**Kick-off: remote-control tracked mower for banks**

Contractors, orchards and drainage boards ask our dealers for a mower that works on banks while its operator stands clear. We want a radio-controlled, tracked rotary mower with an 800 mm cut, sold through the catalogue at 200 a year.

**Work.** It cuts rank grass at any height from 30 to 200 mm, set from the transmitter. It works all day up and down 25 degree banks, with short pitches of 35, at 2.5 km/h or more. Sites have no mains. It must run for an hour of heavy mowing between stops, and a stop may take ten minutes.

**Ground and transport.** Mean ground pressure stays below 13 kPa, so that wet banks don't rut. It weighs no more than 350 kg. It fits a trailer bed of 1.6 x 1.4 m and passes under branches at 750 mm, whatever the cutting height.

**Abuse.** It will be driven into trees and posts: the front must take a 1,500 N push anywhere across it. It works in rain, dust and wet clippings, but isn't hosed down.

**Safety.** The rotary mower standards apply, with blade tips at 96.5 m/s at most and guarding against thrown stones. A lost signal, or a stop button on the machine, must stop the cutter's power and hold the machine on the bank.

**Service.** Low-voltage circuits are 24 V, for which dealers hold spares. Wearing parts must be ones a dealer can change.

**Money.** We aim at a list price of 11,000 euros, so parts and labour must stay near 5,500. Tooling has to pay back at this volume.

**Means.** We are a grounds-care machinery maker with machining, welding, sheet metal, painting and electrical assembly. Our suppliers cover castings, forgings, mouldings, rubber, springs, gears, hydraulics, batteries, engines and electronics.

## Design

**What the bank asks of the drive**

I size everything at the 350 kg limit, which is 3,434 N. On 25 degrees the slope takes 1,451 N. I allow 8% of the load on the ground for rolling, another 249 N, so the tracks must pull 1,700 N all day. On 35 degrees they need about 2,200 N for a short time.

Cutting needs power too. For rank grass I allow 11 kW per metre of cut, so 8.8 kW. With 2 kW for the tracks, an hour takes 10.8 kWh. A 12 V, 40 Ah lead battery holds 0.48 kWh and weighs 12.2 kg, so an all-battery machine would carry 23 of them, or 281 kg. That breaks the mass limit. Lithium packs would be light enough, but a site without mains can't recharge them in a ten-minute stop, and a second set for swapping doesn't fit the cost aim. I choose petrol.

Hydrostatic track drive from the engine would climb well, but it adds a pump, two motors, a tank, a cooler and hoses, and the cost aim doesn't stretch to that. Instead the engine drives a 2 kW generator, and two batteries in series give the 24 V circuit.

**Where the cutter goes**

A deck ahead of the tracks would make the machine over 2 m long, against 1.6 m allowed, so the deck lies between them. Their inner edges are 890 mm apart and the deck is 836 wide, which leaves 27 mm a side.

The engine could sit on the frame and drive the deck by belt, but that belt would have to follow 170 mm of height travel. I put a vertical-shaft V-twin on the deck, with the cutter on its crankshaft. This saves a spindle, its bearings and a clutch. The price is that engine and deck rise together, about 88 kg by my estimate, and that the cutter turns whenever the engine runs. So the transmitter stops and starts the engine alone, with the tracks left on battery power for paths and ramps. It works the choke too, by a 12 V solenoid on the engine: with a hand lever, the operator would stand beside a turning cutter to open the choke.

The governor is sealed at 2,200 rpm: 0.8 m x pi x 2,200 / 60 gives 92.2 m/s at the tips. At 2,300 it would be 96.3, with almost nothing left for overshoot. The engine gives 48 N·m at 2,200, or 11.1 kW. The cut leaves 2.3 kW of that, and the generator takes about 2.4 at full output, so full climbs in rank grass go slightly slower. A 76 mm pulley turns the generator at 2,200 x 140 / 76 = 4,053 rpm, enough for its 2 kW; an 80 mm one would give only 3,850. At roughly 0.47 litres per kWh the engine burns 5.2 litres an hour, so I draw a 7 litre tank.

Two swinging blades hang from an 8 mm S355 bar. Each pulls outward with 0.424 kg x 0.316 m x (230 rad/s)², about 7.1 kN. A 42CrMo4 bush carries this on an 18 mm spigot in the bar, so the screw only clamps. The bar has 36 x 8 mm left beside that hole: 25 MPa in tension. The blade's middle hangs 7.8 mm below the bar's, and those 55 N·m on 384 mm³ add 144: about 170 MPa, against S355's yield of 355.

The chamber mulches and has no chute, because a chute is where stones leave. A steel wall closes the sides and back. At the front, a steel band behind the rubber skirt reaches 3 mm below the blades.

**Tracks, and what turns them**

The end rollers are 813 mm apart. With 150 mm tracks the pressure would be 14.1 kPa, which is too much. With 180 mm it is 3,434 N / (2 x 0.18 x 0.813 m²) = 11.7 kPa. I buy 180 x 72 tracks of 40 links.

A nine-tooth sprocket pulls at 103 mm radius, so 1,700 N means 88 N·m a side. A 1,000 W brushless motor gives 3.18 N·m, and a 40:1 worm reducer at 72% makes that 92 N·m at 75 rpm, or 2.9 km/h. Peak is 183 N·m, for short pulls only. Planetary hub drives waste less but cost more than this catalogue pair. The motors stand upright in the rear box, each with a spring-applied brake.

The reducer shouldn't carry the track's pull alone, so a UCF206 flange bearing stands next to the sprocket. At peak the shaft sees 1,777 N of drive and 1,500 N of track tension, 25 mm from the start of the hub's key seat. Counting only the 21 mm core there, bending gives 90 MPa and torsion 100, together about 195 MPa. C45 yields at 305 MPa or more, but fatigue at the key seat and the step beside it isn't shown, and has to be worked out before release.

The wheels are ductile iron on sealed 6204 bearings. Rollers are hollow spools that straddle the track's guide horns; the idler's 22 mm rim runs between them. At 2,000 rollers a year a sand-casting pattern pays, while turning hollow spools from bar wastes most of the metal. The roller's core steps out at the bearing seats to keep the cast hubs thin.

The idler's fork slides in a square guide, pushed by an M16 screw on the idler's own height, which keeps the fork's bending small. It moves 45 mm back to fit a track and 20 forward, of which a new track of full length uses about 8 and stretch the rest.

**Raising 88 kg and keeping it level**

Four actuators, one at each corner, would need four-way control. I use two, one a side, each pushing a tie bar that turns two bell cranks together. Hangers from the cranks lift the deck. At the worst point the deck rises 1.8 mm per millimetre of stroke, so each actuator needs 431 N x 1.8 = 776 N, against 2,500 rated. The range takes 113 mm of a 120 mm stroke. Hall sensors keep the sides in step.

Two 25 mm rods in dry acetal bushes take the side load. On a 25 degree bank each carries 182 N, up to 254 mm below its bush: 46 N·m, or 30 MPa. Springs on the rods relieve the actuators, most at the lowest cut.

**A frame without press tools**

At 200 machines, press tools don't pay. The frame is S235: 50 x 50 x 2.5 box tube, sawn and drilled in jigs, with laser-cut plates and folded sheet. Where a bolt clamps across a tube, a welded sleeve stops it crushing the walls. Each track beam is one folded 4 mm channel. Shafts, hubs and bushes are turned.

The bumper is 40 x 50 x 2 tube, swept back at both ends in mitred steps. A 1,500 N push at its tip acts 388 mm outside a stub: 582 N·m on about 4,200 mm³, or 139 MPa. In the middle it is about 29.

**Stopping, wiring and service**

The stop button, the key and the receiver all act on one chain with the processor's heartbeat. Any break opens the main contactor, closes the brakes and stops the engine. Cables leave the box through glands and hang in loops to the moving deck. Fans blow out of the box's sides and draw through louvred filters.

Welded frame and deck are coated first. Wheels, forks and drives follow, then the frame goes over the finished deck, then lift, tank, electrics and bumper. The tracks go on last, with the idlers drawn back. The generator belt is tensioned from above and changed through a hatch under the deck, with the cutter off.

**Check against the brief**

- Cut 800 mm, height 30 to 200: met.
- 25 degrees all day: not shown. Straight runs have 92 N·m against 88 at the mass limit, a thin margin on an assumed rolling drag and reducer efficiency. Both must be measured, and the motors enlarged if they fall short. Turns on the bank draw on the peak torque, so the drives' heating is to be tested. A full climb draws about 2.4 kW and the generator gives 2, so the batteries recover on the way down. Turf grip and the engine's oil supply at that angle are to be tested.
- 35 degrees: missed. The torque is there, 113 N·m against 183 peak, but I estimate that it rears at about 52 degrees, and for a safe margin I set 30 as the working limit. To keep 22 degrees in hand at 35, it must not rear before 57: the rear rollers and sprockets must move back, within the 225 mm that the trailer leaves. How far is to be worked out at the highest cut, since the motors and the back of the rear box must follow and take some of the gain; it costs a longer track. Turf grip and the engine's oil supply are then to be tested at 35 degrees too.
- Speed: 2.9 km/h at the motors' rated speed, against 2.5; on a full climb it hangs on that torque margin, and is to be measured with it.
- Ground pressure: met, 11.7 kPa at the mass limit, against 13.
- Mass: estimated between 287 and 313 kg, to be weighed.
- Size: met, 1,375 x 1,250 mm on a bed of 1,600 x 1,400, and 677 high over the guide rods at the highest cut, against 750.
- Front push: met in the bumper's tube, 139 MPa at worst against S235's 235; its bolted flanges are to be tested. Beside its swept ends a post meets the track's nose first; that is to be tested.
- Tip speed: 92.2 m/s nominal, with 100 rpm in hand. Governor overshoot is to be tested.
- Thrown stones, and run-down of the cutter, which has no brake: to be tested. The rest of the rotary mower standards must be gone through clause by clause, above all for a cutter that starts with its engine.
- Stop and hold: provided by the chain and brakes, to be tested.
- An hour's mowing: about 1.3 hours by estimate, to be tested. Refuelling is a can of petrol.
- Rain and dust: to be tested.
- 24 V: met for drive, lift and safety chain, missed at the engine. Its starter and its fuel and choke solenoids take 12 V from one battery, and an equaliser restores the charge. Engines this size come with 12 V starters, so I ask the buyer whether dealers can stock both spares.
- Dealer service: met for belt, blades and tracks. Sprockets and skirt are bolted on too; changing the pressed bearings and bushes is to be tried with dealers' tools.
- Cost: not costed; before release, parts and labour must be priced against the 5,500 euros, and the casting patterns against 200 machines a year. Worm reducers, lead batteries, the direct cutter drive and tool-free steelwork serve it.

Some weak spots stay open. The tracks run outside the cut, so 225 mm stays standing beside a fence; I ask the buyer whether that will do. At the 30 mm cut the chamber wall rides only 15 mm above the ground, to be tried on rough banks. Only the actuators' switches end the lift's travel; what a failed one does must be worked out. The lift springs depend on shot-peening, with an estimated fatigue margin of 1.2: their order must call for it, and a life test must bear it out.

The model that follows still has the short rear end. This holds up its release, and so do the drive shaft's fatigue, the costing and the buyer's answers on the 12 V spares and the uncut strip.

design.py (build123d, millimetres) builds the pieces and their assembly, and ends with product, the parts list, where each made piece names the folder of its shop programs. Its other words: bodies: what moves as one, the first standing still; joins: how the copies of a body hold; joints: a tree, each at 0 in the pose drawn; stops: copies that meet at the end of a range; loops: pins that close a linkage; couples: gears, screws, belts and cables; springs: their two ends; cables: drawn only; order: each copy with the way it comes from, and how far; show: about six seconds of the product at work; yearly: how many are made in a year; spec: the ratings, loads, sizes and flows of such a product; drives: what moves each axis; tools: tool points with their payload. Part 1 of 5:

FILE: design.py
"""Remote-control tracked slope mower, 800 mm cut. X is forward, Y left, Z up; the origin is on the floor under the crankshaft."""

import math

from build123d import *


# ---- Frame. A tube's section is (width, height, wall, corner radius).
TUBE = 50
FRAME_TUBE = (TUBE, TUBE, 2.5, 6)
RAIL_Y, RAIL_Z = 340, 370
RAIL_IN, RAIL_OUT = RAIL_Y - TUBE / 2, RAIL_Y + TUBE / 2
RAIL_LOW, RAIL_TOP = RAIL_Z - TUBE / 2, RAIL_Z + TUBE / 2
FRAME_REAR, NOSE_X, NOSE_CHAMFER = -465, 443, 98
RAIL_FRONT, NOSE_HALF = NOSE_X - NOSE_CHAMFER, RAIL_Y - NOSE_CHAMFER
NOSE_MITRE = 22.5
SPARE_HOLES_X = (270, 320)  # for attachments
CROSS_TUBE = (25, TUBE, 2, 4)  # behind the tank
LOW_TUBE = (40, 40, 2.5, 5)  # between the beams
LOW_TUBE_Z = 152
LEG_X = (265, FRAME_REAR + TUBE / 2)
LEG_LEAN, LEG_TOP, LEG_TIP, COPE_R = 30, 381, 4, 6
CLINCH_HOLE = {3: 4.2, 4: 5.4, 5: 6.4, 6: 8.7}  # for self-clinching standoffs (M3) and nuts
SLEEVE, SLEEVE_PLAY = {8: 12, 10: 14}, 0.2  # welded through a tube where a bolt would crush it and dressed flush
CLEAR = {3: 3.4, 4: 4.5, 5: 5.5, 6: 6.6, 8: 9, 10: 11, 12: 13, 16: 17}  # holes for bolts
PITCH = {3: 0.5, 4: 0.7, 5: 0.8, 6: 1, 8: 1.25, 10: 1.5, 12: 1.75, 16: 2}

# ---- Bumper
BUMPER_TUBE = (40, 50, 2, 4)
BUMPER_X, BUMPER_Z, BUMPER_HALF = 598, 361, 450
BUMPER_TURN, BUMPER_SEGMENT, BUMPER_END, BUMPER_CAP_T = 22.5, 47, 62, 2
STUB_TUBE = (40, 40, 2, 4)
STUB_Y, STUB_Z = 162, 365
FLANGE_W, FLANGE_T, FLANGE_BOLTS = 104, 5, 72
NOSE_FACE = NOSE_X + TUBE / 2
STUB_LENGTH = BUMPER_X - BUMPER_TUBE[0] / 2 - NOSE_FACE - FLANGE_T

# ---- Tracks, 180 x 72 x 40
TRACK_Y, TRACK_W, TRACK_LINKS = 535, 180, 40
CARCASS, LUG_H, HORN_H = 12, 18, 20
HORN_Y, TRACK_RIDGE, TRACK_POCKET = (13, 27), (28, 8), (42, 22, 16)  # the ridge along the tread closes the sprocket's pockets
ROLLER_R, ROLLER_HALF, ROLLER_RIM, ROLLER_WAIST, ROLLER_WALL = 58, 58, (31, 49), 37, 4.5
ROLLER_Z = LUG_H + CARCASS + ROLLER_R
ROLLER_X = [321 - 271 * k for k in range(4)]
CARRIER = (-83, 247)
IDLER, IDLER_R, IDLER_HALF, IDLER_RIM_W, IDLER_RIM_T, IDLER_WEB = (480, 210), 84, 34, 22, 9, 7
SPROCKET, SPROCKET_TEETH, SPROCKET_R, SPROCKET_TIP, SPROCKET_T = (-630, 186), 9, 97, 112, 12
TOOTH_ROOT, TOOTH_TIP = 30, 13
WHEEL_HUB_R, WHEEL_BORE_R = 30, 20.5
BEARING_BORE, BEARING_D, BEARING_W, BEARING_RING = 20, 47, 14, 28.6  # 6204-2RS
BEARING_SEAT, JOURNAL, AXLE_D, SPACER_W = BEARING_D - 0.02, BEARING_BORE - 0.02, 25, 6  # the turning ring is pressed, the standing one slides
BEARING_FLOAT, AXLE_PLAY = 0.2, 0.3  # at each side of an inner ring; at each end of an axle until its bolts are drawn up
AXLE_STUB = SPACER_W - AXLE_PLAY
AXLE_THREAD, AXLE_DRILL = 22, 29
BEAM_T, BEAM_X, BEAM_LOW, BEAM_TOP = 4, (-512, 345), 55, 180
BEAM_HALF = ROLLER_HALF + SPACER_W + BEAM_T
BEAM_IN = TRACK_Y - BEAM_HALF
CARRIER_FOOT, CARRIER_HEAD_R = 70, 24

# ---- Track tensioners
FORK_T, FORK_REAR, FORK_PLATE_T, FORK_H, FORK_NOSE_R = 6, 383, 8, 56, 37
FORK_HALF = IDLER_HALF + SPACER_W
GUIDE_TUBE, GUIDE_X = (60, 60, 4, 8), (200, 335)
SHANK_TUBE, SHANK_REAR = (TUBE, TUBE, 3, 6), 190
TENSION_SLACK, TENSION_TAKE_UP, TENSION_STOP_X = 45, 20, 275  # back to fit the track; forward 8 for one of full pitch, and on as it stretches
TENSION_NUT_T, TENSION_POST_X, TENSION_POST_T, TENSION_POST_HALF = 16, 60, 10, 48
GUSSET, GUSSET_T, GUSSET_TIP = (50, 30), 6, 5  # lead the idler's load to the beam's folds

# ---- Track drives: size 63 worm reducers with upright motors
REDUCER_Y, REDUCER_W, REDUCER_HALF, REDUCER_RATIO = 290, 103, 72, 40
REDUCER_HUB_L, REDUCER_SPIGOT, REDUCER_SPIGOT_H = 112, 80, 3  # the NMRV063's hollow shaft and centring spigot
WORM_OFFSET, WORM_R, WORM_WHEEL_R, REDUCER_PCD, REDUCER_FLANGE = 63, 15, 47.5, 95, 95
MOTOR_SQUARE, MOTOR_PCD, MOTOR_FLANGE_T, MOTOR_L, BRAKE_L, MOTOR_SHAFT = 100, 115, 12, 128, 30, 19
MOTOR_X, MOTOR_Z = SPROCKET[0] + WORM_OFFSET, SPROCKET[1] + REDUCER_FLANGE
REDUCER_FACE, REDUCER_END = REDUCER_Y + REDUCER_W / 2, REDUCER_Y + REDUCER_HUB_L / 2
DRIVE_PLATE_T, BEARING_PLATE_T, SHAFT_HOLE, PILOT_HOLE, KEY_HOLE = 6, 8, 46, REDUCER_SPIGOT + 0.3, 14
UCF_SIDE, UCF_BOLTS, UCF_FLANGE, UCF_HUB, UCF_MIDDLE, UCF_SEAT, UCF_RING = 108, 83, 14, 31, 18, 62, 39.7  # UCF206
UCF_RING_L, UCF_GRUB_Z, UCF_GRUBS = 38.1, 33.1, (60, -60)
SHAFT_D, SHAFT_END_D, SHAFT_PLAY = 30, 25, 0.03
HUB_L, HUB_PILOT_L, HUB_FLANGE_D, HUB_FLANGE_T, HUB_PILOT, HUB_PCD = 45, 24, 124, 12, 50, 100
HUB_Y = TRACK_Y - SPROCKET_T / 2 + HUB_PILOT_L - HUB_L
SHAFT_STEPS = (1 - REDUCER_HUB_L, 0, HUB_Y - REDUCER_END, HUB_Y + HUB_L - 1 - REDUCER_END)
KEY_W, KEY_H, KEY_DEPTH, HUB_KEYWAY = 8, 7, 4, 3.3  # DIN 6885 on a 25 mm shaft
SHAFT_KEYS = ((-REDUCER_HUB_L / 2, 70), (SHAFT_STEPS[2] + 22, 40))  # middle, length
END_WASHER_D, END_WASHER_T = 40, 6

# ---- Deck and cutter
CUT, CUT_RANGE = 800, (30, 200)
DECK_TOP, DECK_T, DECK_HALF, DECK_REAR, DECK_SIDE_X = 195, 3, 418, -440, (-290, 226)
DECK_LOW = DECK_TOP - DECK_T
FRONT_R, FRONT_APEX, FRONT_HALF = 560, 423, 358
FRONT_CENTRE = FRONT_APEX - FRONT_R
WALL_R, WALL_H, WALL_OPEN = 413, 92, 50  # a mulching chamber: the clippings leave under its rim
BAND_H, BAND_ANGLE = 80, 39  # steel behind the skirt, down to 3 below the blades
SKIRT_T, SKIRT_H, SKIRT_SLIT, SKIRT_SLIT_L = 4, 88, 3, 54
STRIP_T, STRIP_H = 2, 28
SKIRT_BOLTS = [5.2 * k for k in range(-7, 8)]
SKIRT_SLITS = [7.8 * k for k in range(-4, 5)]
BRIDGE_T, BRIDGE_H, BRIDGE_HALF, BRIDGE_FOOT, BRIDGE_X = 4, 40, 120, 162, (-365, 125)
BRIDGE_BOLTS = [(x, y) for x in (-320, -110, 100) for y in (143, -143)]
BRIDGE_END_T = 2
OPENING, HATCH_X, HATCH_LAP, HATCH_T, HATCH_HOLE = (424, 168), -128, 26, 2, 56  # the belt is changed through it
HATCH_BOLTS = [(HATCH_X + i * 185, j * (OPENING[1] / 2 + 14)) for i in (-1, 0, 1) for j in (1, -1)]
ENGINE_Z, ENGINE_BOLTS = DECK_TOP + BRIDGE_H, 180  # four M10 on the usual 254 mm circle
CRANK_D, CRANK_KEY, CRANK_KEY_L, CRANK_SHOULDER, CRANK_END = 25.4, 6.35, 63, 6, 80  # the standard 1 x 3-5/32 inch keyed shaft
CRANK_THREAD, CRANK_PITCH, CRANK_TAPPED, CRANK_BOLT_L = 11.11, 1.27, 30, 63.5  # 7/16-20 UNF
GENERATOR_X, GENERATOR_BOLTS, GENERATOR_SIDE, GENERATOR_FLANGE_T, GENERATOR_SHAFT, GENERATOR_KEY = -268.5, 100, 124, 18, 19, 6
BELT_SLACK, BELT_TAKE_UP, BELT_SLOT = 20, 25, (-150, -53, 40, 10)  # the generator's travel, and a slot to try the belt through
NUT_STRIP = (GENERATOR_SIDE, 20, 8)  # slides under the bridge, so that the generator is clamped from above
JACK_LUG, JACK_Y, JACK_H, JACK_L = (32, 22, 10), 44, 11, 65  # the screw that pushes the generator back
JACK_TIP = GENERATOR_X + GENERATOR_SIDE / 2
JACK_LUG_X = JACK_TIP + BELT_SLACK + 3
BELT_W, BELT_H, BELT_PITCH_H, BELT_ANGLE, GROOVE_DEPTH = 13, 8, 3.3, 38, 12  # A section
SMALL_GROOVE_ANGLE = 34  # ISO 4183, for pulleys up to 118 mm
PULLEY_D, SMALL_PULLEY_D, PULLEY_W, PULLEY_L, SMALL_PULLEY_L, SMALL_HUB_D, SET_SCREW_Z = 140, 76, 20, 30, 34, 40, 27
PULLEY_Z = ENGINE_Z - CRANK_SHOULDER - PULLEY_L
BLADE_Z, BLADE_T, BLADE_W, BLADE_PIVOT, BLADE_BEVEL = 115, 6, 60, 250, 30
BLADE_BUSH_D, BLADE_BUSH_HEAD, BLADE_SPIGOT, BLADE_PLAY = 26, (42, 5), 18, 0.8  # the spigot takes the blade's pull; the screw only clamps
BAR_T, BAR_Z = 8, BLADE_Z + BLADE_T + BLADE_PLAY
CUTTER_HUB_D, CUTTER_FLANGE_D, CUTTER_FLANGE_T, CUTTER_PILOT, CUTTER_PCD = 50, 110, 12, 44, 80
LIFT_RANGE = [h - BLADE_Z for h in CUT_RANGE]

# ---- Lift
PIVOT_X = (197, -253)
CRANK_T, CRANK_GAP, CRANK_HUB_R, EYE_R = 10, 2, 24, 15
UPPER_ARM, UPPER_LEAN, LOWER_ARM, HANGER_L = 93, 13, 110, 128
LUG_Z, LUG_FOOT = 228, 50
LINK_T, TIE_H = 6, 32
PIVOT_SLEEVE_D, PIVOT_BUSH_D, CRUSH_TUBE_D, LINK_BUSH_D, LINK_BUSH_FLANGE, RUN_PLAY, PRESS = 18, 24, 20, 16, 1.5, 0.1, 0.05
END_PLAY = 0.6  # outlasts the plate's tolerance and its coat
CRANK_Y = RAIL_OUT + CRANK_GAP + CRANK_T / 2
LINK_BUSH_L = LINK_BUSH_FLANGE + LINK_T + END_PLAY
LINK_Y = CRANK_Y + CRANK_T / 2 + LINK_BUSH_FLANGE + (LINK_T + END_PLAY) / 2
LUG_DROP = RAIL_Z - LUG_Z
LOWER_LEAN = math.degrees(math.acos((LOWER_ARM**2 + LUG_DROP**2 - HANGER_L**2) / (2 * LOWER_ARM * LUG_DROP)))
UPPER_EYE = (UPPER_ARM * math.sin(math.radians(UPPER_LEAN)), UPPER_ARM * math.cos(math.radians(UPPER_LEAN)))
LOWER_EYE = (-LOWER_ARM * math.sin(math.radians(LOWER_LEAN)), -LOWER_ARM * math.cos(math.radians(LOWER_LEAN)))
TIE_L = PIVOT_X[0] - PIVOT_X[1]
TIE_Z = RAIL_Z + UPPER_EYE[1]
CLEVIS_T, CLEVIS_HALF, CLEVIS_FOOT, CLEVIS_BACK, CLEVIS_RISE, PIN_HOLE = 4, 20, 54, 232, 62, 10.5
ROD_PIN = (PIVOT_X[0] + UPPER_EYE[0] - CLEVIS_BACK, TIE_Z + CLEVIS_RISE)
POST_PIN, POST_FOOT_T = (-382, 528), 6
POST_BACK, CLEVIS_H, CLEVIS_EYE_R = 35, 37, 13  # legs of 50 at most, to clear the gooseneck punch
STIFFENER, STIFFENER_T = (60, 2 * (CLEVIS_HALF - CLEVIS_T) - 0.4), 6  # closes each post and backs each clevis against a stalled actuator
POST_H = POST_PIN[1] - RAIL_TOP - POST_FOOT_T
ACTUATOR_L, ACTUATOR_SHUT, ACTUATOR_STROKE, ACTUATOR_TUBE, ACTUATOR_ROD, ACTUATOR_EYE_W = math.dist(POST_PIN, ROD_PIN), 300, 120, 245, 28, 31
ACTUATOR_MOTOR = (68, 20)  # along the rod and across it
ROD_Y, ROD_D, ROD_SHOULDER, ROD_END, ROD_PLAY = 288, 25, 566, 592, 0.4
ROD_FOOT, ROD_FOOT_BOLTS = (120, 130, 10), (84, 94)  # spreads the side load on a slope
RIB_L, RIB_H, RIB_TIP, RIB_T, RIB_GAP = 500, 35, 10, 4, 54  # under each foot, against a stump
GUIDE_ANGLE, GUIDE_L, GUIDE_MITRE, GUIDE_TOP, GUIDE_BOLTS = (65, 50, 8), 112, 27, 400, (76, 24)
GUIDE_BUSH_D, GUIDE_BUSH_L, SEAT_D, SEAT_T, SPIGOT_D, SPIGOT_H = 32, 26, 40, 4, 29.4, 5  # acetal, which runs dry
BARB_H, BARB_LAND, BARB_RAMP, BARB_GAP = 0.3, 1, 4, 1  # snaps out under the shelf, so that the rod can't drag the bush up
SPRING_D, SPRING_WIRE, SPRING_COILS, SPRING_FREE = 36, 2.8, 18, 262
SPRING_Z = GUIDE_TOP + SEAT_T
SPRING_L = ROD_SHOULDER - SPRING_Z

# ---- Tank and rear box
TANK_T, TANK_D, TANK_HALF, TANK_H = 1.5, 67, 305, 185
TANK_REAR = FRAME_REAR + CROSS_TUBE[0]
TANK_X, TANK_TOP = TANK_REAR + TANK_D / 2, RAIL_LOW + TANK_H
TANK_BOLT_X, TANK_BOLT_Y, TANK_TAB = FRAME_REAR + CROSS_TUBE[0] / 2, 180, (24, 50, 3)
NECK_D, NECK_BORE, NECK_H, NECK_THREAD, NECK_X = 42, 34, 30, 14, 5
TANK_PAD, TANK_PAD_Z = 40, 465
TAP_BOSS_D, TAP_BOSS_H, TAP_SEAL, TAP_BARB, TAP_STUB = 22, 12, (16, 10.7, 1.5), (30, 18), 26  # in the middle, under the neck
PICK_UP, PICK_UP_Y = (18, 22, 8), 270  # a weight on a limp hose follows the petrol to the low end of the tank
TAP_Z = RAIL_LOW - TAP_BOSS_H - TAP_SEAL[2]
TRAY_T, TRAY_Z, TRAY_HALF, TRAY_LIP, BOX_REAR = 3, 260, 415, 32, -690
TRAY_TOP = TRAY_Z + TRAY_T
BOX_HALF, BOX_TOP, BOX_RIDGE, BOX_EAVE, SIDE_T, SIDE_PROUD = 375, 497, -560, 420, 3, 3
FRONT_T, FRONT_FLANGE, COVER_T, COVER_LOW = 2, 19, 1.5, 272  # the flange points forward, so the batteries lift straight out
COVER_FRONT, COVER_LIP = FRAME_REAR + 23, 11  # hooks over the flange and drips clear of it
LEDGE_T, LEDGE_W, LEDGE_GAP, SEAL_T, SEAL_W = 2, 12, 2, 3, 10  # the cover lies on foam tape along both sides
TRAY_WINDOW, FLOOR_SEAL = (104, 109), (124, MOTOR_SQUARE - 5, 10)  # a foam collar closes it round the reducer's flange
COVER_SCREWS_Y, COVER_SCREW_X, COVER_SCREW_Z = (-330, -110, 110, 330), FRAME_REAR + 10, 282
SLOPE = math.degrees(math.atan2(BOX_TOP - BOX_EAVE, BOX_RIDGE - BOX_REAR + COVER_T))
GLAND_Y, GLAND_Z, GLAND_D = (296, 328), (288, 320), 16
GLANDS = {name: (side * GLAND_Y[i], GLAND_Z[j]) for name, side, i, j in (
    ("left lift", 1, 1, 1), ("loom", 1, 0, 1), ("earth", 1, 1, 0), ("right lift", -1, 1, 1), ("charge minus", -1, 0, 1), ("charge plus", -1, 0, 0), ("starter", -1, 1, 0),
)}
VENT, FAN_SCREWS, FAN_SIDE, FAN_T = (-548, 365), 71.5, 80, 20
VENT_SLOTS, VENT_SLOT = 16, [(17.5, 0, 1.9), (33, 0, 4.9)]
INLET, INLET_SIDE, INLET_T, INLET_HOLE = (180, 354), 116, 14, 92  # filters in the cover's back, behind the drivers
ISOLATOR, ISOLATOR_SET, PANEL_HOLE = (-497, 452), 35, 22.3
STOP_Y, STOP_DOWN = -220, 62  # down the slope from the ridge
AERIAL_Y, AERIAL_DOWN, AERIAL_STUD, AERIAL_STUD_L = 130, 80, 12, 10
REGULATOR, REGULATOR_SIZE, REGULATOR_SCREWS = (-285, -215), (90, 80, 50), (106, 56)  # in the open air, ahead of the tank
STAND_T, STAND_HALF, STAND_H = 3, 68, 100
BATTERY, BATTERY_PLAY, TERMINAL, TERMINAL_D, TERMINAL_H = (165, 197, 170), 2, (-55, 75), 16, 10  # 12 V 40 Ah, sold within 2 mm
BATTERY_X, BATTERY_Y = FRAME_REAR - FRONT_T - BATTERY[0] / 2 - BATTERY_PLAY, (BATTERY[1] + BATTERY_PLAY) / 2
BATTERY_STOP = (300, 20, 3)
STRAP_X, STRAP_T, STRAP_W, STRAP_FOOT, STRAP_BOLT_Y, STRAP_GAP = -530, 2, 80, 225, 214, 7
STRAP_PAD, STRAP_UNIT_Y = (70, 90, 10), 110  # foam, squeezed to the gap; the main fuses and the equaliser stand above it
STRAP_TOP = TRAY_TOP + BATTERY[2] + STRAP_GAP + STRAP_T
PANEL_X, PANEL_T, PANEL_HALF, PANEL_H, PANEL_FOOT, PANEL_BOLTS = -643, 2, 256, 152, 34, (-664, 210)
PANEL_FACE = PANEL_X - PANEL_T
STAY_Y, STAY_T, STAY_W, STAY_SCREW = 231, 3, 20, (247, 388)  # ties the panel's top to the front wall
DRIVER, DRIVER_SCREWS = (180, 345), (86, 120)
BOARD, BOARD_SIZE, BOARD_SCREWS, BOARD_T, STANDOFF_H = (45, 322), (150, 100), (140, 90), 1.6, 10
CONTACTOR, CONTACTOR_SCREWS = (-80, 300), 66
RECEIVER, RECEIVER_SCREWS = (-548, 458), 39  # inside the left wall
FUSE_BOX, EAR_SCREWS = (96, 68, 30), 112  # takes MIDI fuses on their 30 mm studs
STARTER_FUSE = (-278, 452)  # on the front wall

# ---- Throttle lever
LEVER_X, LEVER_Y, LEVER_Z = 265, 322, 510
BRACKET_T, BRACKET_W, BRACKET_H, BRACKET_FOOT, BRACKET_BOLTS, BRACKET_BOLT_Y, LEVER_PEGS = 3, 105, 135, 41, 76, 348, 52

# ---- Engine, from its mounting face
V_ANGLE, CASE_R, CASE_H, SHROUD_TOP, RING_R, SCREEN_R = 41, 122, 165, 288, 119, 98
HEAD_REACH, HEAD_Z, MUFFLER, MUFFLER_R, MUFFLER_HALF = 232, 100, (338, 48), 50, 150

BASE = (Align.CENTER, Align.CENTER, Align.MIN)


# ---- Sketch helpers


def polar(r, angle, centre=(0, 0)):
    return (centre[0] + r * math.cos(math.radians(angle)), centre[1] + r * math.sin(math.radians(angle)))


def grid(w, h, centre=(0, 0)):
    return [(centre[0] + i * w / 2, centre[1] + j * h / 2) for i in (1, -1) for j in (1, -1)]


def bolt_circle(pcd, centre=(0, 0), start=45):
    return [polar(pcd / 2, start + 90 * k, centre) for k in range(4)]


def discs(d, points, plane=Plane.XY):
    with BuildSketch(plane) as sketch:
        with Locations(*points):
            Circle(d / 2)
    return sketch.sketch


def outline(points, plane=Plane.XY):
    with BuildSketch(plane) as sketch:
        with BuildLine():
            Polyline(*points, close=True)
        make_face()
    return sketch.sketch


def half_section(points, blended=(), r=3):
    """A turned piece's section, as (radius, z) points; the blended corners are rounded on both sides of z = 0."""
    with BuildSketch(Plane.XZ) as section:
        add(outline(points))
        for x, y in mirrored_in_z(list(blended)):
            fillet(section.vertices().sort_by_distance((x, y, 0))[0], r)
    return section.sketch


def mirrored_in_z(points):
    return points + [(r, -z) for r, z in reversed(points)]


def wrap_angles(wheels):
    """Where a band that runs anticlockwise round (x, y, radius) wheels meets and leaves each."""
    normals = [math.degrees(math.atan2(b[1] - a[1], b[0] - a[0]) - math.acos((a[2] - b[2]) / math.dist(a[:2], b[:2]))) for a, b in zip(wheels, wheels[1:] + wheels[:1])]
    return [(on, on + (off - on) % 360) for on, off in zip(normals[-1:] + normals[:-1], normals)]


def wrap(wheels, grow=0, plane=Plane.XY):
    """The face inside such a band; a wheel of radius 0 is a corner."""
    wheels = [(x, y, r + grow) for x, y, r in wheels]
    angles = wrap_angles(wheels)
    with BuildSketch(plane) as sketch:
        with BuildLine():
            for k, ((x, y, r), (on, off)) in enumerate(zip(wheels, angles)):
                Line(polar(wheels[k - 1][2], on, wheels[k - 1]), polar(r, on, (x, y)))
                if r:
                    CenterArc((x, y), r, on, off - on)
        make_face()
    return sketch.sketch


def folded(middle, t, plane):
    """The section of sheet folded along the middle line, with an inside radius of one thickness."""
    points = [Vector(*p) for p in middle]
    ways = [(b - a).normalized() for a, b in zip(points, points[1:])]
    pairs = list(zip(ways[:1] + ways, ways + ways[-1:]))
    shifts = [Vector(-a.Y - b.Y, a.X + b.X) * (t / 2 / (1 + a.dot(b))) for a, b in pairs]
    with BuildSketch(plane) as sketch:
        with BuildLine():
            Polyline(*[p + s for p, s in zip(points, shifts)], *[p - s for p, s in zip(points, shifts)][::-1], close=True)
        make_face()
        for point, shift, (a, b) in list(zip(points, shifts, pairs))[1:-1]:
            inward = shift if a.cross(b).Z > 0 else -shift
            fillet(sketch.vertices().sort_by_distance(point + inward)[0], t)
            fillet(sketch.vertices().sort_by_distance(point - inward)[0], 2 * t)
    return sketch.sketch


def arc_strip(r, t, start, end):
    with BuildSketch() as sketch:
        with BuildLine():
            for radius in (r, r + t):
                ThreePointArc(*[polar(radius, angle) for angle in (start, (start + end) / 2, end)])
            for angle in (start, end):
                Line(polar(r, angle), polar(r + t, angle))
        make_face()
    return sketch.sketch


def sawn_tube(section, length, start=0, end=0):
    """Box tube along X from 0 to length, with mitred ends."""
    w, h, wall, r = section
    lean = [w * math.tan(math.radians(m)) for m in (start, end)]
    with BuildPart() as tube:
        with BuildSketch(Plane.YZ.offset(-w)):
            RectangleRounded(w, h, r)
            RectangleRounded(w - 2 * wall, h - 2 * wall, r - wall, mode=Mode.SUBTRACT)
        extrude(amount=length + 2 * w)
        extrude(outline([(-lean[0], -w), (length - lean[1], -w), (length + lean[1], w), (lean[0], w)]), amount=h, both=True, mode=Mode.INTERSECT)
    return tube.part


def keyway(w, reach):
    return outline([(0, -w / 2), (reach, -w / 2), (reach, w / 2), (0, w / 2)])


def key_seat(w, length, floor, middle):
    """A round-ended seat along a shaft on Z, with its floor at x = floor."""
    with BuildSketch(Plane((floor, 0, middle), x_dir=(0, 0, 1), z_dir=(1, 0, 0))) as sketch:
        SlotOverall(length, w)
    return sketch.sketch


def tapped_end(d, thread, drill, z, way):
    """Half section of a blind tapped hole in a shaft's end at z, from its mouth to the drill's point."""
    core = (d - PITCH[d]) / 2
    return [(d / 2, z), (d / 2, z + way * thread), (core, z + way * thread), (core, z + way * drill), (0, z + way * (drill + 0.6 * core))]


# ---- Frame


def make_rail(lever_holes):
    with BuildPart() as rail:
        add(sawn_tube(FRAME_TUBE, RAIL_FRONT - FRAME_REAR, 0, NOSE_MITRE if lever_holes else -NOSE_MITRE))
        extrude(discs(CRUSH_TUBE_D + SLEEVE_PLAY, [(x - FRAME_REAR, 0) for x in PIVOT_X], Plane.XZ), amount=TUBE, both=True, mode=Mode.SUBTRACT)
        extrude(discs(SLEEVE[8] + SLEEVE_PLAY, grid(*GUIDE_BOLTS, (-FRAME_REAR, 0)), Plane.XZ), amount=TUBE, both=True, mode=Mode.SUBTRACT)
        extrude(discs(CLEAR[8], [(x - FRAME_REAR, 0) for x in SPARE_HOLES_X]), amount=TUBE, mode=Mode.SUBTRACT)
        if lever_holes:
            extrude(discs(SLEEVE[8] + SLEEVE_PLAY, [(x - FRAME_REAR, BRACKET_BOLT_Y - RAIL_Y) for x in lever_holes]), amount=TUBE, both=True, mode=Mode.SUBTRACT)
    return rail.part


BRACKET_BOLTS_X = [LEVER_X + k * BRACKET_BOLTS / 2 for k in (-1, 1)]
BUMPER_BOLTS_Y = [side * (STUB_Y + k * FLANGE_BOLTS / 2) for side in (1, -1) for k in (-1, 1)]
CORNER_L = NOSE_CHAMFER * math.sqrt(2)
LOW_TUBE_HALF = BEAM_IN - BEARING_PLATE_T
LOW_TUBE_REAR = FRAME_REAR - LOW_TUBE[0]


def make_left_rail():
    return make_rail(BRACKET_BOLTS_X)


def make_right_rail():
    return make_rail([])


def make_nose_corner():
    return sawn_tube(FRAME_TUBE, CORNER_L, -NOSE_MITRE, NOSE_MITRE)


def make_nose_bar():
    with BuildPart() as bar:
        add(sawn_tube(FRAME_TUBE, 2 * NOSE_HALF, -NOSE_MITRE, NOSE_MITRE))
        extrude(discs(SLEEVE[10] + SLEEVE_PLAY, [(NOSE_HALF + y, 0) for y in BUMPER_BOLTS_Y], Plane.XZ), amount=TUBE, both=True, mode=Mode.SUBTRACT)
    return bar.part


def make_cross_tube():
    with BuildPart() as tube:
        add(sawn_tube(CROSS_TUBE, 2 * RAIL_IN))
        extrude(discs(SLEEVE[8] + SLEEVE_PLAY, [(RAIL_IN + k * TANK_BOLT_Y, 0) for k in (-1, 1)]), amount=TUBE, both=True, mode=Mode.SUBTRACT)
    return tube.part


def make_low_tube():
    return sawn_tube(LOW_TUBE, 2 * LOW_TUBE_HALF)


def on_leg(y, z):
    """A point of the frame's cross-section in the leg's own plane: along it, and outward from its middle."""
    dy, dz, lean = y - RAIL_OUT, z - LEG_TOP, math.radians(LEG_LEAN)
    return (dy * math.sin(lean) - dz * math.cos(lean) - LEG_TIP, dy * math.cos(lean) + dz * math.sin(lean) + TUBE / 2)


LEG_L = round((BEAM_IN - RAIL_OUT + TUBE * math.cos(math.radians(LEG_LEAN))) / math.sin(math.radians(LEG_LEAN))) - 2 * LEG_TIP
LEG_COPES = [  # each from its first flank through the corner to its second
    [on_leg(RAIL_OUT - 1.1 * TUBE, RAIL_LOW), on_leg(RAIL_OUT, RAIL_LOW), on_leg(RAIL_OUT, RAIL_LOW + 1.2 * TUBE)],
    [on_leg(BEAM_IN + 1.1 * TUBE, BEAM_TOP), on_leg(BEAM_IN, BEAM_TOP), on_leg(BEAM_IN, BEAM_TOP - 1.7 * TUBE)],
]


def make_leg():
    """Coped round the rail's lower edge and the beam's upper edge."""
    with BuildPart() as leg:
        add(sawn_tube(FRAME_TUBE, LEG_L))
        for a, corner, b in LEG_COPES:
            with BuildSketch() as cope:
                add(outline([a, corner, b, (a[0] + b[0] - corner[0], a[1] + b[1] - corner[1])]))
                fillet(cope.vertices().sort_by_distance((*corner, 0))[0], COPE_R)
            extrude(amount=TUBE, both=True, mode=Mode.SUBTRACT)
    return leg.part


def ring_section(outer, bore, length, edge=0.5):
    r, b = outer / 2, bore / 2
    return [(b, 0), (r - edge, 0), (r, edge), (r, length - edge), (r - edge, length), (b, length)]


def make_turned(section):
    with BuildPart() as piece:
        revolve(half_section(section), Axis.Z)
    return piece.part


CRUSH_TUBE = ring_section(CRUSH_TUBE_D, 12.5, TUBE, 1)
AXLE_SPACER = ring_section(28, JOURNAL - 0.03, AXLE_STUB - BEARING_FLOAT, 1)


def make_crush_tube():
    return make_turned(CRUSH_TUBE)


def make_bolt_sleeve():
    return make_ring(SLEEVE[8], CLEAR[8], TUBE)


def make_bumper_sleeve():
    return make_ring(SLEEVE[10], CLEAR[10], TUBE)


def channel(half, low, t, plane):
    """A U with its web's outer face on the sketch's x axis and its legs ending at low."""
    y, web = half - t / 2, math.copysign(t / 2, low)
    return folded([(-y, low), (-y, web), (y, web), (y, low)], t, plane)


def make_track_beam():
    with BuildPart() as beam:
        extrude(channel(BEAM_HALF, BEAM_LOW - BEAM_TOP, BEAM_T, Plane.YZ.offset(BEAM_X[0])), amount=BEAM_X[1] - BEAM_X[0], dir=(1, 0, 0))
        fillet(beam.edges().filter_by(Axis.Y).group_by(Axis.Z)[0], 18)
        extrude(discs(CLEAR[12], [(x, ROLLER_Z - BEAM_TOP) for x in ROLLER_X], Plane.XZ), amount=TRACK_W, both=True, mode=Mode.SUBTRACT)
    return beam.part


def make_carrier_bracket():
    rise, foot = CARRIER[1] - BEAM_TOP, CARRIER_FOOT / 2
    with BuildPart() as bracket:
        extrude(channel(BEAM_HALF, 2 * rise, BEAM_T, Plane.YZ), amount=foot, both=True)
        extrude(wrap([(-foot, -1, 0), (foot, -1, 0), (foot, 25, 0), (0, rise, CARRIER_HEAD_R), (-foot, 25, 0)], plane=Plane.XZ), amount=TRACK_W, both=True, mode=Mode.INTERSECT)
        extrude(discs(CLEAR[12], [(0, rise)], Plane.XZ), amount=TRACK_W, both=True, mode=Mode.SUBTRACT)
    return bracket.part


def make_plate(face, t, *holes):
    """A flat piece about its middle plane; each set of holes is (diameter, places)."""
    with BuildPart() as plate:
        extrude(face, amount=t / 2, both=True)
        for d, places in holes:
            extrude(discs(d, places), amount=t, both=True, mode=Mode.SUBTRACT)
    return plate.part


def make_bearing_plate():
    """Laps on the beam's inner side and carries the flange bearing; a key reaches the reducer's screws through it; about the sprocket's axis"""
    front, corner = FRAME_REAR - SPROCKET[0], UCF_BOLTS / 2
    face = wrap([(-corner, -corner, 22), (front, -76, 0), (front, BEAM_TOP - SPROCKET[1], 0), (corner, corner, 22), (-corner, corner, 22)])
    return make_plate(face, BEARING_PLATE_T, (SHAFT_HOLE, [(0, 0)]), (CLEAR[10], grid(UCF_BOLTS, UCF_BOLTS)), (KEY_HOLE, bolt_circle(REDUCER_PCD, start=0)))


def make_gearbox_plate():
    """Between the tray and the low tube; it pilots the reducer's spigot; about the sprocket's axis"""
    front, top = LOW_TUBE_REAR - SPROCKET[0], TRAY_Z - SPROCKET[1]
    face = wrap([(0, 0, 60), (front, -54, 0), (front, top, 0), (-54, top, 0)])
    return make_plate(face, DRIVE_PLATE_T, (PILOT_HOLE, [(0, 0)]), (CLEAR[8], bolt_circle(REDUCER_PCD, start=0)))


# ---- Bumper


def make_bumper_bar():
    return sawn_tube(BUMPER_TUBE, 2 * BUMPER_HALF, -BUMPER_TURN / 2, BUMPER_TURN / 2)


def make_bumper_segment():
    return sawn_tube(BUMPER_TUBE, BUMPER_SEGMENT, -BUMPER_TURN / 2, BUMPER_TURN / 2)


def make_bumper_end():
    return sawn_tube(BUMPER_TUBE, BUMPER_END, -BUMPER_TURN / 2, BUMPER_TURN)


def rounded(w, h, r):
    with BuildSketch() as sketch:
        RectangleRounded(w, h, r)
    return sketch.sketch


def make_bumper_cap():
    return make_plate(rounded(BUMPER_TUBE[0] + 2, BUMPER_TUBE[1] - 1, BUMPER_TUBE[3]), BUMPER_CAP_T)


def make_bumper_stub():
    return sawn_tube(STUB_TUBE, STUB_LENGTH)


def make_bumper_flange():
    return make_plate(rounded(FLANGE_W, TUBE + 4, 5), FLANGE_T, (CLEAR[10], [(k * FLANGE_BOLTS / 2, 0) for k in (-1, 1)]), (6, [(0, 0)]))


# ---- Wheels


def hub_bore(half):
    """From the shoulder behind a bearing out to the hub's face."""
    seat = BEARING_SEAT / 2
    return [(WHEEL_BORE_R, half - BEARING_W), (seat, half - BEARING_W), (seat, half - 0.8), (seat + 0.8, half)]


def roller_outside(stock=0):
    return [(WHEEL_HUB_R, ROLLER_HALF + stock), (ROLLER_R + stock, ROLLER_RIM[1] + stock), (ROLLER_R + stock, ROLLER_RIM[0]), (ROLLER_WAIST + 3, ROLLER_RIM[0] - 2), (ROLLER_WAIST, ROLLER_RIM[0] - 5)]


def roller_inside():
    w, boss = ROLLER_WALL, ROLLER_HALF - BEARING_W - 3
    return [(ROLLER_WAIST - w, ROLLER_RIM[0] - 3), (ROLLER_WAIST + 1, ROLLER_RIM[0] + w - 2), (ROLLER_R - w, ROLLER_RIM[0] + w), (ROLLER_R - w, ROLLER_RIM[1] - w + 1), (WHEEL_HUB_R + 2, ROLLER_HALF - w - 1.5), (WHEEL_HUB_R - 1, ROLLER_HALF - w - 4), (WHEEL_HUB_R - 2, boss)]


def make_roller():
    """A hollow spool that straddles the track's horns."""
    with BuildPart() as roller:
        revolve(half_section(mirrored_in_z([(0, ROLLER_HALF)] + roller_outside()), roller_outside()[-2:]), Axis.Z)
        room = roller_inside() + [(WHEEL_BORE_R, roller_inside()[-1][1])] + hub_bore(ROLLER_HALF) + [(0, ROLLER_HALF)]
        revolve(half_section(mirrored_in_z(room[::-1]), roller_inside()[:6]), Axis.Z, mode=Mode.SUBTRACT)
    return roller.part


def idler_outside(stock=0):
    rim, web, inner = IDLER_RIM_W / 2, IDLER_WEB / 2, IDLER_R - IDLER_RIM_T
    return [(WHEEL_HUB_R, IDLER_HALF + stock), (WHEEL_HUB_R + 1.5, web + 5), (WHEEL_HUB_R + 6, web), (inner - 5, web), (inner - 1, web + 3), (inner, rim + stock)]


def make_idler():
    rim = IDLER_RIM_W / 2
    with BuildPart() as idler:
        revolve(half_section(mirrored_in_z(hub_bore(IDLER_HALF) + idler_outside() + [(IDLER_R - 2, rim), (IDLER_R, rim - 2)])), Axis.Z)
    return idler.part


def axle_section(half):
    end, seat, r = half + AXLE_STUB, half - BEARING_W - BEARING_FLOAT, JOURNAL / 2
    return mirrored_in_z(tapped_end(12, AXLE_THREAD, AXLE_DRILL, end, -1)[::-1] + [(r - 0.8, end), (r, end - 0.8), (r, seat), (AXLE_D / 2, seat)])


def make_roller_axle():
    return make_turned(axle_section(ROLLER_HALF))


def make_idler_axle():
    return make_turned(axle_section(IDLER_HALF))


def make_axle_spacer():
    return make_turned(AXLE_SPACER)


def make_fork_arm():
    rear = FORK_REAR + FORK_PLATE_T - IDLER[0]
    return make_plate(wrap([(rear, -FORK_H / 2, 0), (0, 0, FORK_NOSE_R), (rear, FORK_H / 2, 0)]), FORK_T, (CLEAR[12], [(0, 0)]))


def make_fork_plate():
    return make_plate(rounded(2 * (FORK_HALF + FORK_T + 5), FORK_H + 2, 3), FORK_PLATE_T)


SHANK_SLOT = (TENSION_STOP_X - SHANK_REAR + (TENSION_SLACK - TENSION_TAKE_UP) / 2, TENSION_SLACK + TENSION_TAKE_UP + 10.6, 12)  # middle, length, width


def make_fork_shank():
    with BuildPart() as shank:
        add(sawn_tube(SHANK_TUBE, FORK_REAR - SHANK_REAR))
        with BuildSketch(Plane.XZ):
            with Locations((SHANK_SLOT[0], 0)):
                SlotOverall(*SHANK_SLOT[1:])
        extrude(amount=TUBE, both=True, mode=Mode.SUBTRACT)
    return shank.part


def make_tension_nut():
    return make_plate(rounded(TUBE - 3, TUBE - 3, 5), TENSION_NUT_T, (16, [(0, 0)]))


def make_fork_guide():
    with BuildPart() as guide:
        add(sawn_tube(GUIDE_TUBE, GUIDE_X[1] - GUIDE_X[0]))
        extrude(discs(PIN_HOLE, [(TENSION_STOP_X - GUIDE_X[0], 0)], Plane.XZ), amount=TUBE, both=True, mode=Mode.SUBTRACT)
    return guide.part


def make_tension_post():
    drop, half = BEAM_TOP - IDLER[1], TENSION_POST_HALF
    return make_plate(wrap([(-half, drop, 0), (half, drop, 0), (half, 4, 0), (0, 0, 24), (-half, 4, 0)]), TENSION_POST_T, (16.5, [(0, 0)]))


def make_gusset():
    long, short = GUSSET
    return make_plate(outline([(0, 0), (long, 0), (long, GUSSET_TIP), (GUSSET_TIP, short), (0, short)]), GUSSET_T)


# ---- Track drive


def make_sprocket():
    with BuildPart() as sprocket:
        with BuildSketch():
            Circle(SPROCKET_R)
            tooth = wrap([(SPROCKET_R - 3, -TOOTH_ROOT / 2 - 1, 0), (SPROCKET_TIP - TOOTH_TIP / 2, 0, TOOTH_TIP / 2), (SPROCKET_R - 3, TOOTH_ROOT / 2 + 1, 0)])
            with PolarLocations(0, SPROCKET_TEETH, start_angle=180):
                add(tooth)
            Circle(HUB_PILOT / 2 + 0.2, mode=Mode.SUBTRACT)
            add(discs(CLEAR[10], bolt_circle(HUB_PCD)), mode=Mode.SUBTRACT)
        extrude(amount=SPROCKET_T / 2, both=True)
    return sprocket.part


def flanged_section(bore, pilot, pilot_l, flange, flange_t, neck, length):
    """A hub that stands on its pilot."""
    b, p, f, n, back = bore / 2, pilot / 2, flange / 2, neck / 2, pilot_l + flange_t
    return [(b, 0.5), (b + 0.5, 0), (p - 1, 0), (p, 1), (p, pilot_l), (f - 1, pilot_l), (f, pilot_l + 1), (f, back - 1), (f - 1, back), (n + 2, back), (n, back + 2), (n, length - 1), (n - 1, length), (b + 0.5, length), (b, length - 0.5)]


SPROCKET_HUB = flanged_section(SHAFT_END_D, HUB_PILOT, HUB_PILOT_L, HUB_FLANGE_D, HUB_FLANGE_T, HUB_PILOT, HUB_L)


def make_keyed_hub(section, key, reach, *holes):
    with BuildPart() as hub:
        revolve(half_section(section), Axis.Z)
        extrude(keyway(key, reach), amount=200, both=True, mode=Mode.SUBTRACT)
        for d, places in holes:
            extrude(discs(d, places), amount=200, mode=Mode.SUBTRACT)
    return hub.part


def make_sprocket_hub():
    return make_keyed_hub(SPROCKET_HUB, KEY_W, SHAFT_END_D / 2 + HUB_KEYWAY, (10, bolt_circle(HUB_PCD)))


def drive_shaft_section():
    (a, b, c, d), end, big = SHAFT_STEPS, (SHAFT_END_D - SHAFT_PLAY) / 2, (SHAFT_D - SHAFT_PLAY) / 2
    steps = [(end - 0.8, a), (end, a + 0.8), (end, b), (big - 0.5, b), (big, b + 0.5), (big, c - 0.5), (big - 0.5, c), (end, c), (end, d - 0.8), (end - 0.8, d)]
    return tapped_end(12, AXLE_THREAD + 4, AXLE_DRILL + 4, a, 1)[::-1] + steps + tapped_end(12, AXLE_THREAD + 4, AXLE_DRILL + 4, d, -1)


def make_drive_shaft():
    with BuildPart() as shaft:
        revolve(half_section(drive_shaft_section()), Axis.Z)
        for middle, length in SHAFT_KEYS:
            extrude(key_seat(KEY_W, length, SHAFT_END_D / 2 - KEY_DEPTH, middle), amount=KEY_H, mode=Mode.SUBTRACT)
    return shaft.part


def make_end_washer():
    return make_plate(discs(END_WASHER_D, [(0, 0)]), END_WASHER_T, (CLEAR[12], [(0, 0)]))


# ---- Deck and cutter


def make_deck_top():
    """The front corners are cut back to pass the legs."""
    corner_x = FRONT_CENTRE + math.sqrt(FRONT_R**2 - FRONT_HALF**2)
    side = [(corner_x, FRONT_HALF), (DECK_SIDE_X[1] + 6, FRONT_HALF), (DECK_SIDE_X[1], DECK_HALF), (DECK_SIDE_X[0], DECK_HALF)]
    with BuildSketch() as face:
        with BuildLine():
            ThreePointArc((corner_x, -FRONT_HALF), (FRONT_APEX, 0), side[0])
            Polyline(*side)
            ThreePointArc(side[-1], (DECK_REAR, 0), (DECK_SIDE_X[0], -DECK_HALF))
            Polyline(*[(x, -y) for x, y in side])
        make_face()
        fillet(face.vertices().filter_by(lambda v: abs(v.Y) > DECK_HALF - 1), 15)
        with Locations((HATCH_X, 0)):
            RectangleRounded(*OPENING, 20, mode=Mode.SUBTRACT)
    feet = [hole for k in (1, -1) for hole in grid(*ROD_FOOT_BOLTS, (0, k * ROD_Y))]
    return make_plate(face.sketch, DECK_T, (CLINCH_HOLE[6], HATCH_BOLTS), (CLEAR[10], BRIDGE_BOLTS + feet))


def make_belt_hatch():
    face = rounded(OPENING[0] + HATCH_LAP, OPENING[1] + 2 * HATCH_LAP, 15)
    return make_plate(face, HATCH_T, (HATCH_HOLE, [(-HATCH_X, 0)]), (CLEAR[6], [(x - HATCH_X, y) for x, y in HATCH_BOLTS]))


def make_deck_wall():
    with BuildPart() as wall:
        extrude(arc_strip(WALL_R, DECK_T, WALL_OPEN, 360 - WALL_OPEN), amount=WALL_H, dir=(0, 0, -1))
    return wall.part


def radial(r, angle, z=0):
    return Plane((*polar(r, angle), z), x_dir=(0, 0, -1), z_dir=(*polar(1, angle), 0))


def make_front_strip(r, t, h, slits=()):
    """An arc along the deck's front that hangs from z = 0, holed for the skirt's bolts."""
    with BuildPart() as strip:
        extrude(arc_strip(r, t, -BAND_ANGLE, BAND_ANGLE), amount=h, dir=(0, 0, -1))
        with Locations(*[radial(r, angle, -STRIP_H / 2) for angle in SKIRT_BOLTS]):
            Cylinder(CLEAR[6] / 2, 4 * t, mode=Mode.SUBTRACT)
        if slits:
            with BuildSketch(*[radial(r - t, angle, -h) for angle in slits]):
                SlotOverall(2 * SKIRT_SLIT_L, SKIRT_SLIT)
            extrude(amount=3 * t, mode=Mode.SUBTRACT)
    return strip.part


def make_deck_band():
    return make_front_strip(FRONT_R - DECK_T, DECK_T, BAND_H)


def cheek_length():
    """From the band's end in to the wall."""
    along, across = polar(-FRONT_CENTRE, BAND_ANGLE)
    return math.floor(10 * (FRONT_R - along - math.sqrt((WALL_R + DECK_T) ** 2 - across**2))) / 10


def make_deck_cheek():
    """Closes the corner between band and wall"""
    return make_plate(outline([(0, 0), (-cheek_length(), 0), (-cheek_length(), -BAND_H), (0, -BAND_H)]), DECK_T)


def make_deck_rib():
    half, foot = RIB_L / 2, ROD_FOOT[0] / 2
    return make_plate(outline([(-half, 0), (-half, -RIB_TIP), (-foot, -RIB_H), (foot, -RIB_H), (half, -RIB_TIP), (half, 0)]), RIB_T)

def make_regulator_stand():
    with BuildPart() as stand:
        extrude(channel(STAND_HALF, -STAND_H, STAND_T, Plane.XZ), amount=REGULATOR_SIZE[1] / 2, both=True)
        extrude(discs(CLEAR[5], grid(*REGULATOR_SCREWS)), amount=-STAND_T, mode=Mode.SUBTRACT)
    return stand.part


def make_skirt():
    return make_front_strip(FRONT_R, SKIRT_T, SKIRT_H, SKIRT_SLITS)


def make_skirt_strip():
    return make_front_strip(FRONT_R + SKIRT_T, STRIP_T, STRIP_H)


def make_deck_lug():
    drop = DECK_TOP - LUG_Z
    return make_plate(wrap([(-LUG_FOOT / 2, drop, 0), (LUG_FOOT / 2, drop, 0), (0, 0, EYE_R)]), CRANK_T, (10, [(0, 0)]))


def make_engine_bridge():
    """Carries the engine and the generator, and covers their belt"""
    low, top, y = BRIDGE_T / 2, BRIDGE_H - BRIDGE_T / 2, BRIDGE_HALF - BRIDGE_T / 2
    with BuildPart() as bridge:
        hat = [(-BRIDGE_FOOT, low), (-y, low), (-y, top), (y, top), (y, low), (BRIDGE_FOOT, low)]
        extrude(folded(hat, BRIDGE_T, Plane.YZ.offset(BRIDGE_X[0])), amount=BRIDGE_X[1] - BRIDGE_X[0], dir=(1, 0, 0))
        with BuildSketch():
            Circle(28)
            add(discs(CLEAR[10], BRIDGE_BOLTS + grid(ENGINE_BOLTS, ENGINE_BOLTS)))
            with Locations((GENERATOR_X + (BELT_SLACK - BELT_TAKE_UP) / 2, 0)):
                SlotCenterToCenter(BELT_SLACK + BELT_TAKE_UP, 46)
                with GridLocations(GENERATOR_BOLTS, GENERATOR_BOLTS, 2, 2):
                    SlotCenterToCenter(BELT_SLACK + BELT_TAKE_UP, CLEAR[8])
            with Locations(BELT_SLOT[:2]):
                SlotOverall(*BELT_SLOT[2:], rotation=90)
        extrude(amount=BRIDGE_H, mode=Mode.SUBTRACT)
    return bridge.part


def make_bridge_end():
    half, h = BRIDGE_HALF - BRIDGE_T, BRIDGE_H - BRIDGE_T
    return make_plate(wrap([(-half, 2, 0), (half, 2, 0), (half - 5, h - 5, 5), (5 - half, h - 5, 5)]), BRIDGE_END_T)


def make_nut_strip():
    return make_plate(rounded(*NUT_STRIP[:2], 4), NUT_STRIP[2], (8, [(k * GENERATOR_BOLTS / 2, 0) for k in (-1, 1)]))


def make_jack_lug():
    half, top = JACK_LUG[0] / 2, JACK_LUG[1] - JACK_H
    return make_plate(wrap([(-half, -JACK_H, 0), (half, -JACK_H, 0), (half - 6, top - 6, 6), (6 - half, top - 6, 6)]), JACK_LUG[2], (8, [(0, 0)]))


def groove_half(depth, angle=BELT_ANGLE):
    return BELT_W / 2 - depth * math.tan(math.radians(angle / 2))


def pulley_section(pitch_d, bore, hub_d, length, angle=BELT_ANGLE):
    r, b, h, mid = pitch_d / 2 + BELT_PITCH_H, bore / 2, hub_d / 2, PULLEY_W / 2
    mouth, root = groove_half(0), groove_half(GROOVE_DEPTH, angle)
    groove = [(r, mid - mouth), (r - GROOVE_DEPTH, mid - root), (r - GROOVE_DEPTH, mid + root), (r, mid + mouth)]
    return [(b, 0.5), (b + 0.5, 0), (r - 0.5, 0), (r, 0.5), *groove, (r, PULLEY_W - 0.5), (r - 0.5, PULLEY_W), (h, PULLEY_W), (h, length - 0.5), (h - 0.5, length), (b + 0.5, length), (b, length - 0.5)]


ENGINE_PULLEY = pulley_section(PULLEY_D, CRANK_D, CUTTER_HUB_D, PULLEY_L)
GENERATOR_PULLEY = pulley_section(SMALL_PULLEY_D, GENERATOR_SHAFT, SMALL_HUB_D, SMALL_PULLEY_L, SMALL_GROOVE_ANGLE)
CRANK_KEYWAY, GENERATOR_KEYWAY = CRANK_D / 2 + HUB_KEYWAY, GENERATOR_SHAFT / 2 + 2.8
CUTTER_HUB = flanged_section(CRANK_D, CUTTER_PILOT, BAR_T, CUTTER_FLANGE_D, CUTTER_FLANGE_T, CUTTER_HUB_D, PULLEY_Z - BAR_Z)


def make_engine_pulley():
    return make_keyed_hub(ENGINE_PULLEY, CRANK_KEY, CRANK_KEYWAY)


def make_generator_pulley():
    with BuildPart() as pulley:
        add(make_keyed_hub(GENERATOR_PULLEY, GENERATOR_KEY, GENERATOR_KEYWAY))
        extrude(discs(6, [(0, SET_SCREW_Z)], Plane.XZ), amount=SMALL_PULLEY_D, mode=Mode.SUBTRACT)
    return pulley.part


def make_cutter_hub():
    return make_keyed_hub(CUTTER_HUB, CRANK_KEY, CRANK_KEYWAY, (10, bolt_circle(CUTTER_PCD)))


def make_cutter_bar():
    with BuildSketch() as face:
        for k in (-1, 1):
            add(wrap([(0, 0, CUTTER_FLANGE_D / 2), (k * BLADE_PIVOT, 0, 27)]))
    return make_plate(face.sketch, BAR_T, (CUTTER_PILOT + 0.4, [(0, 0)]), (CLEAR[10], bolt_circle(CUTTER_PCD)), (BLADE_SPIGOT, [(-BLADE_PIVOT, 0), (BLADE_PIVOT, 0)]))


def blade_outline():
    """About the blade's pivot; its tip lies on the cutting circle."""
    with BuildSketch() as face:
        with Locations((-BLADE_PIVOT, 0)):
            Circle(CUT / 2)
        add(wrap([(0, 0, BLADE_W / 2), (CUT, 0, BLADE_W / 2)]), mode=Mode.INTERSECT)
    return face.sketch


def make_blade_blank():
    with BuildPart() as blade:
        extrude(blade_outline(), amount=BLADE_T)
        extrude(discs(BLADE_BUSH_D + 0.3, [(0, 0)]), amount=BLADE_T, mode=Mode.SUBTRACT)
    return blade.part


def make_blade():
    """The cutter turns clockwise from above, so the edge is on -Y."""
    edge, rise = -BLADE_W / 2, 2 * BLADE_T
    with BuildPart() as blade:
        add(make_blade_blank())
        bevel = [(edge, 0), (edge + rise / math.tan(math.radians(BLADE_BEVEL)), rise), (edge - 1, rise), (edge - 1, 0)]
        extrude(outline(bevel, Plane.YZ), amount=CUT / 2, both=True, mode=Mode.SUBTRACT)
    return blade.part


def collar_section(bore, d, length, collar_d, collar_t):
    """A bush that stands on its collar."""
    b, r, c = bore / 2, d / 2, collar_d / 2
    return [(b, 0), (c - 0.4, 0), (c, 0.4), (c, collar_t), (r, collar_t), (r, length - 0.5), (r - 0.5, length), (b, length)]


def blade_bush_section():
    """Its collar hides the head of an ISO 10642 M12 screw."""
    (collar_d, collar_t), b, mouth = BLADE_BUSH_HEAD, 6.15, 1.12 * 12
    c, r, s, shoulder = collar_d / 2, BLADE_BUSH_D / 2, (BLADE_SPIGOT - RUN_PLAY) / 2, collar_t + BLADE_T + BLADE_PLAY
    top = shoulder + BAR_T - 0.5
    return [(mouth, 0), (c - 1.5, 0), (c, 1.5), (c, collar_t), (r, collar_t), (r, shoulder), (s, shoulder), (s, top - 0.5), (s - 0.5, top), (b, top), (b, mouth - b)]


def make_blade_bush():
    return make_turned(blade_bush_section())


# ---- Lift

PIVOT_SLEEVE = collar_section(12.2, PIVOT_SLEEVE_D - RUN_PLAY, CRANK_GAP + CRANK_T + END_PLAY, 32, CRANK_GAP)
LINK_BUSH = collar_section(10.2, LINK_BUSH_D - RUN_PLAY, LINK_BUSH_L, 24, LINK_BUSH_FLANGE)
PIVOT_BUSH = ring_section(PIVOT_BUSH_D + PRESS, PIVOT_SLEEVE_D, CRANK_T)


def make_crank():
    with BuildSketch() as face:
        for eye in (UPPER_EYE, LOWER_EYE):
            add(wrap([(0, 0, CRANK_HUB_R), (*eye, EYE_R)]))
        fillet(face.vertices().sort_by_distance((-CRANK_HUB_R, CRANK_HUB_R / 2, 0))[0], 30)
    return make_plate(face.sketch, CRANK_T, (PIVOT_BUSH_D, [(0, 0)]), (10, [UPPER_EYE, LOWER_EYE]))


def make_pivot_sleeve():
    return make_turned(PIVOT_SLEEVE)


def make_pivot_bush():
    return make_turned(PIVOT_BUSH)


def make_link_bush():
    return make_turned(LINK_BUSH)


def make_hanger():
    return make_plate(wrap([(0, 0, EYE_R), (HANGER_L, 0, EYE_R)]), LINK_T, (LINK_BUSH_D, [(0, 0), (HANGER_L, 0)]))


def make_tie_bar():
    x, foot, pad = TIE_L - CLEVIS_BACK, STIFFENER[0] / 2, CLEVIS_RISE - CLEVIS_H - STIFFENER_T
    with BuildSketch() as face:
        add(wrap([(0, 0, TIE_H / 2), (TIE_L, 0, TIE_H / 2)]))
        add(outline([(x - foot - 24, 0), (x + foot + 24, 0), (x + foot, pad), (x - foot, pad)]))  # a low pad under the clevis
    return make_plate(face.sketch, LINK_T, (LINK_BUSH_D, [(0, 0), (TIE_L, 0)]))


def make_clevis():
    foot = CLEVIS_FOOT / 2
    with BuildPart() as clevis:
        extrude(channel(CLEVIS_HALF, 2 * CLEVIS_H, CLEVIS_T, Plane.YZ), amount=foot, both=True)
        extrude(wrap([(-foot, -1, 0), (foot, -1, 0), (foot, 18, 0), (0, CLEVIS_H, CLEVIS_EYE_R), (-foot, 18, 0)], plane=Plane.XZ), amount=TUBE, both=True, mode=Mode.INTERSECT)
        extrude(discs(PIN_HOLE, [(0, CLEVIS_H)], Plane.XZ), amount=TUBE, both=True, mode=Mode.SUBTRACT)
    return clevis.part


def make_actuator_post():
    """An upright channel, open to the front; about its pin."""
    with BuildPart() as post:
        extrude(channel(CLEVIS_HALF, 2 * POST_BACK, CLEVIS_T, Plane((-POST_BACK, 0, 0), x_dir=(0, -1, 0), z_dir=(0, 0, 1))), amount=2 * POST_H, both=True)
        extrude(wrap([(-POST_BACK - 1, -POST_H, 0), (0, -POST_H, 0), (0, 0, EYE_R), (-POST_BACK - 1, EYE_R, 0)], plane=Plane.XZ), amount=TUBE, both=True, mode=Mode.INTERSECT)
        extrude(discs(PIN_HOLE, [(0, 0)], Plane.XZ), amount=TUBE, both=True, mode=Mode.SUBTRACT)
    return post.part


def make_stiffener():
    return make_plate(rounded(*STIFFENER, 1), STIFFENER_T)


def make_post_foot():
    return make_plate(rounded(58, 84, 5), POST_FOOT_T)


ROD_L, ROD_THREAD = ROD_END - DECK_TOP, ROD_END - ROD_SHOULDER - SEAT_T
GUIDE_ROD = [(0, 0), (ROD_D / 2 - 1, 0), (ROD_D / 2, 1), (ROD_D / 2, ROD_SHOULDER - DECK_TOP - 1), (ROD_D / 2 - 0.5, ROD_SHOULDER - DECK_TOP), (8, ROD_SHOULDER - DECK_TOP), (8, ROD_L - 1.5), (6.5, ROD_L), (0, ROD_L)]


def make_guide_rod():
    return make_turned(GUIDE_ROD)


def make_rod_foot():
    return make_plate(rounded(*ROD_FOOT[:2], 18), ROD_FOOT[2], (ROD_D + 0.3, [(0, 0)]), (CLEAR[10], grid(*ROD_FOOT_BOLTS)))


GUIDE_HOLES = grid(*GUIDE_BOLTS, (0, GUIDE_TOP - RAIL_Z))
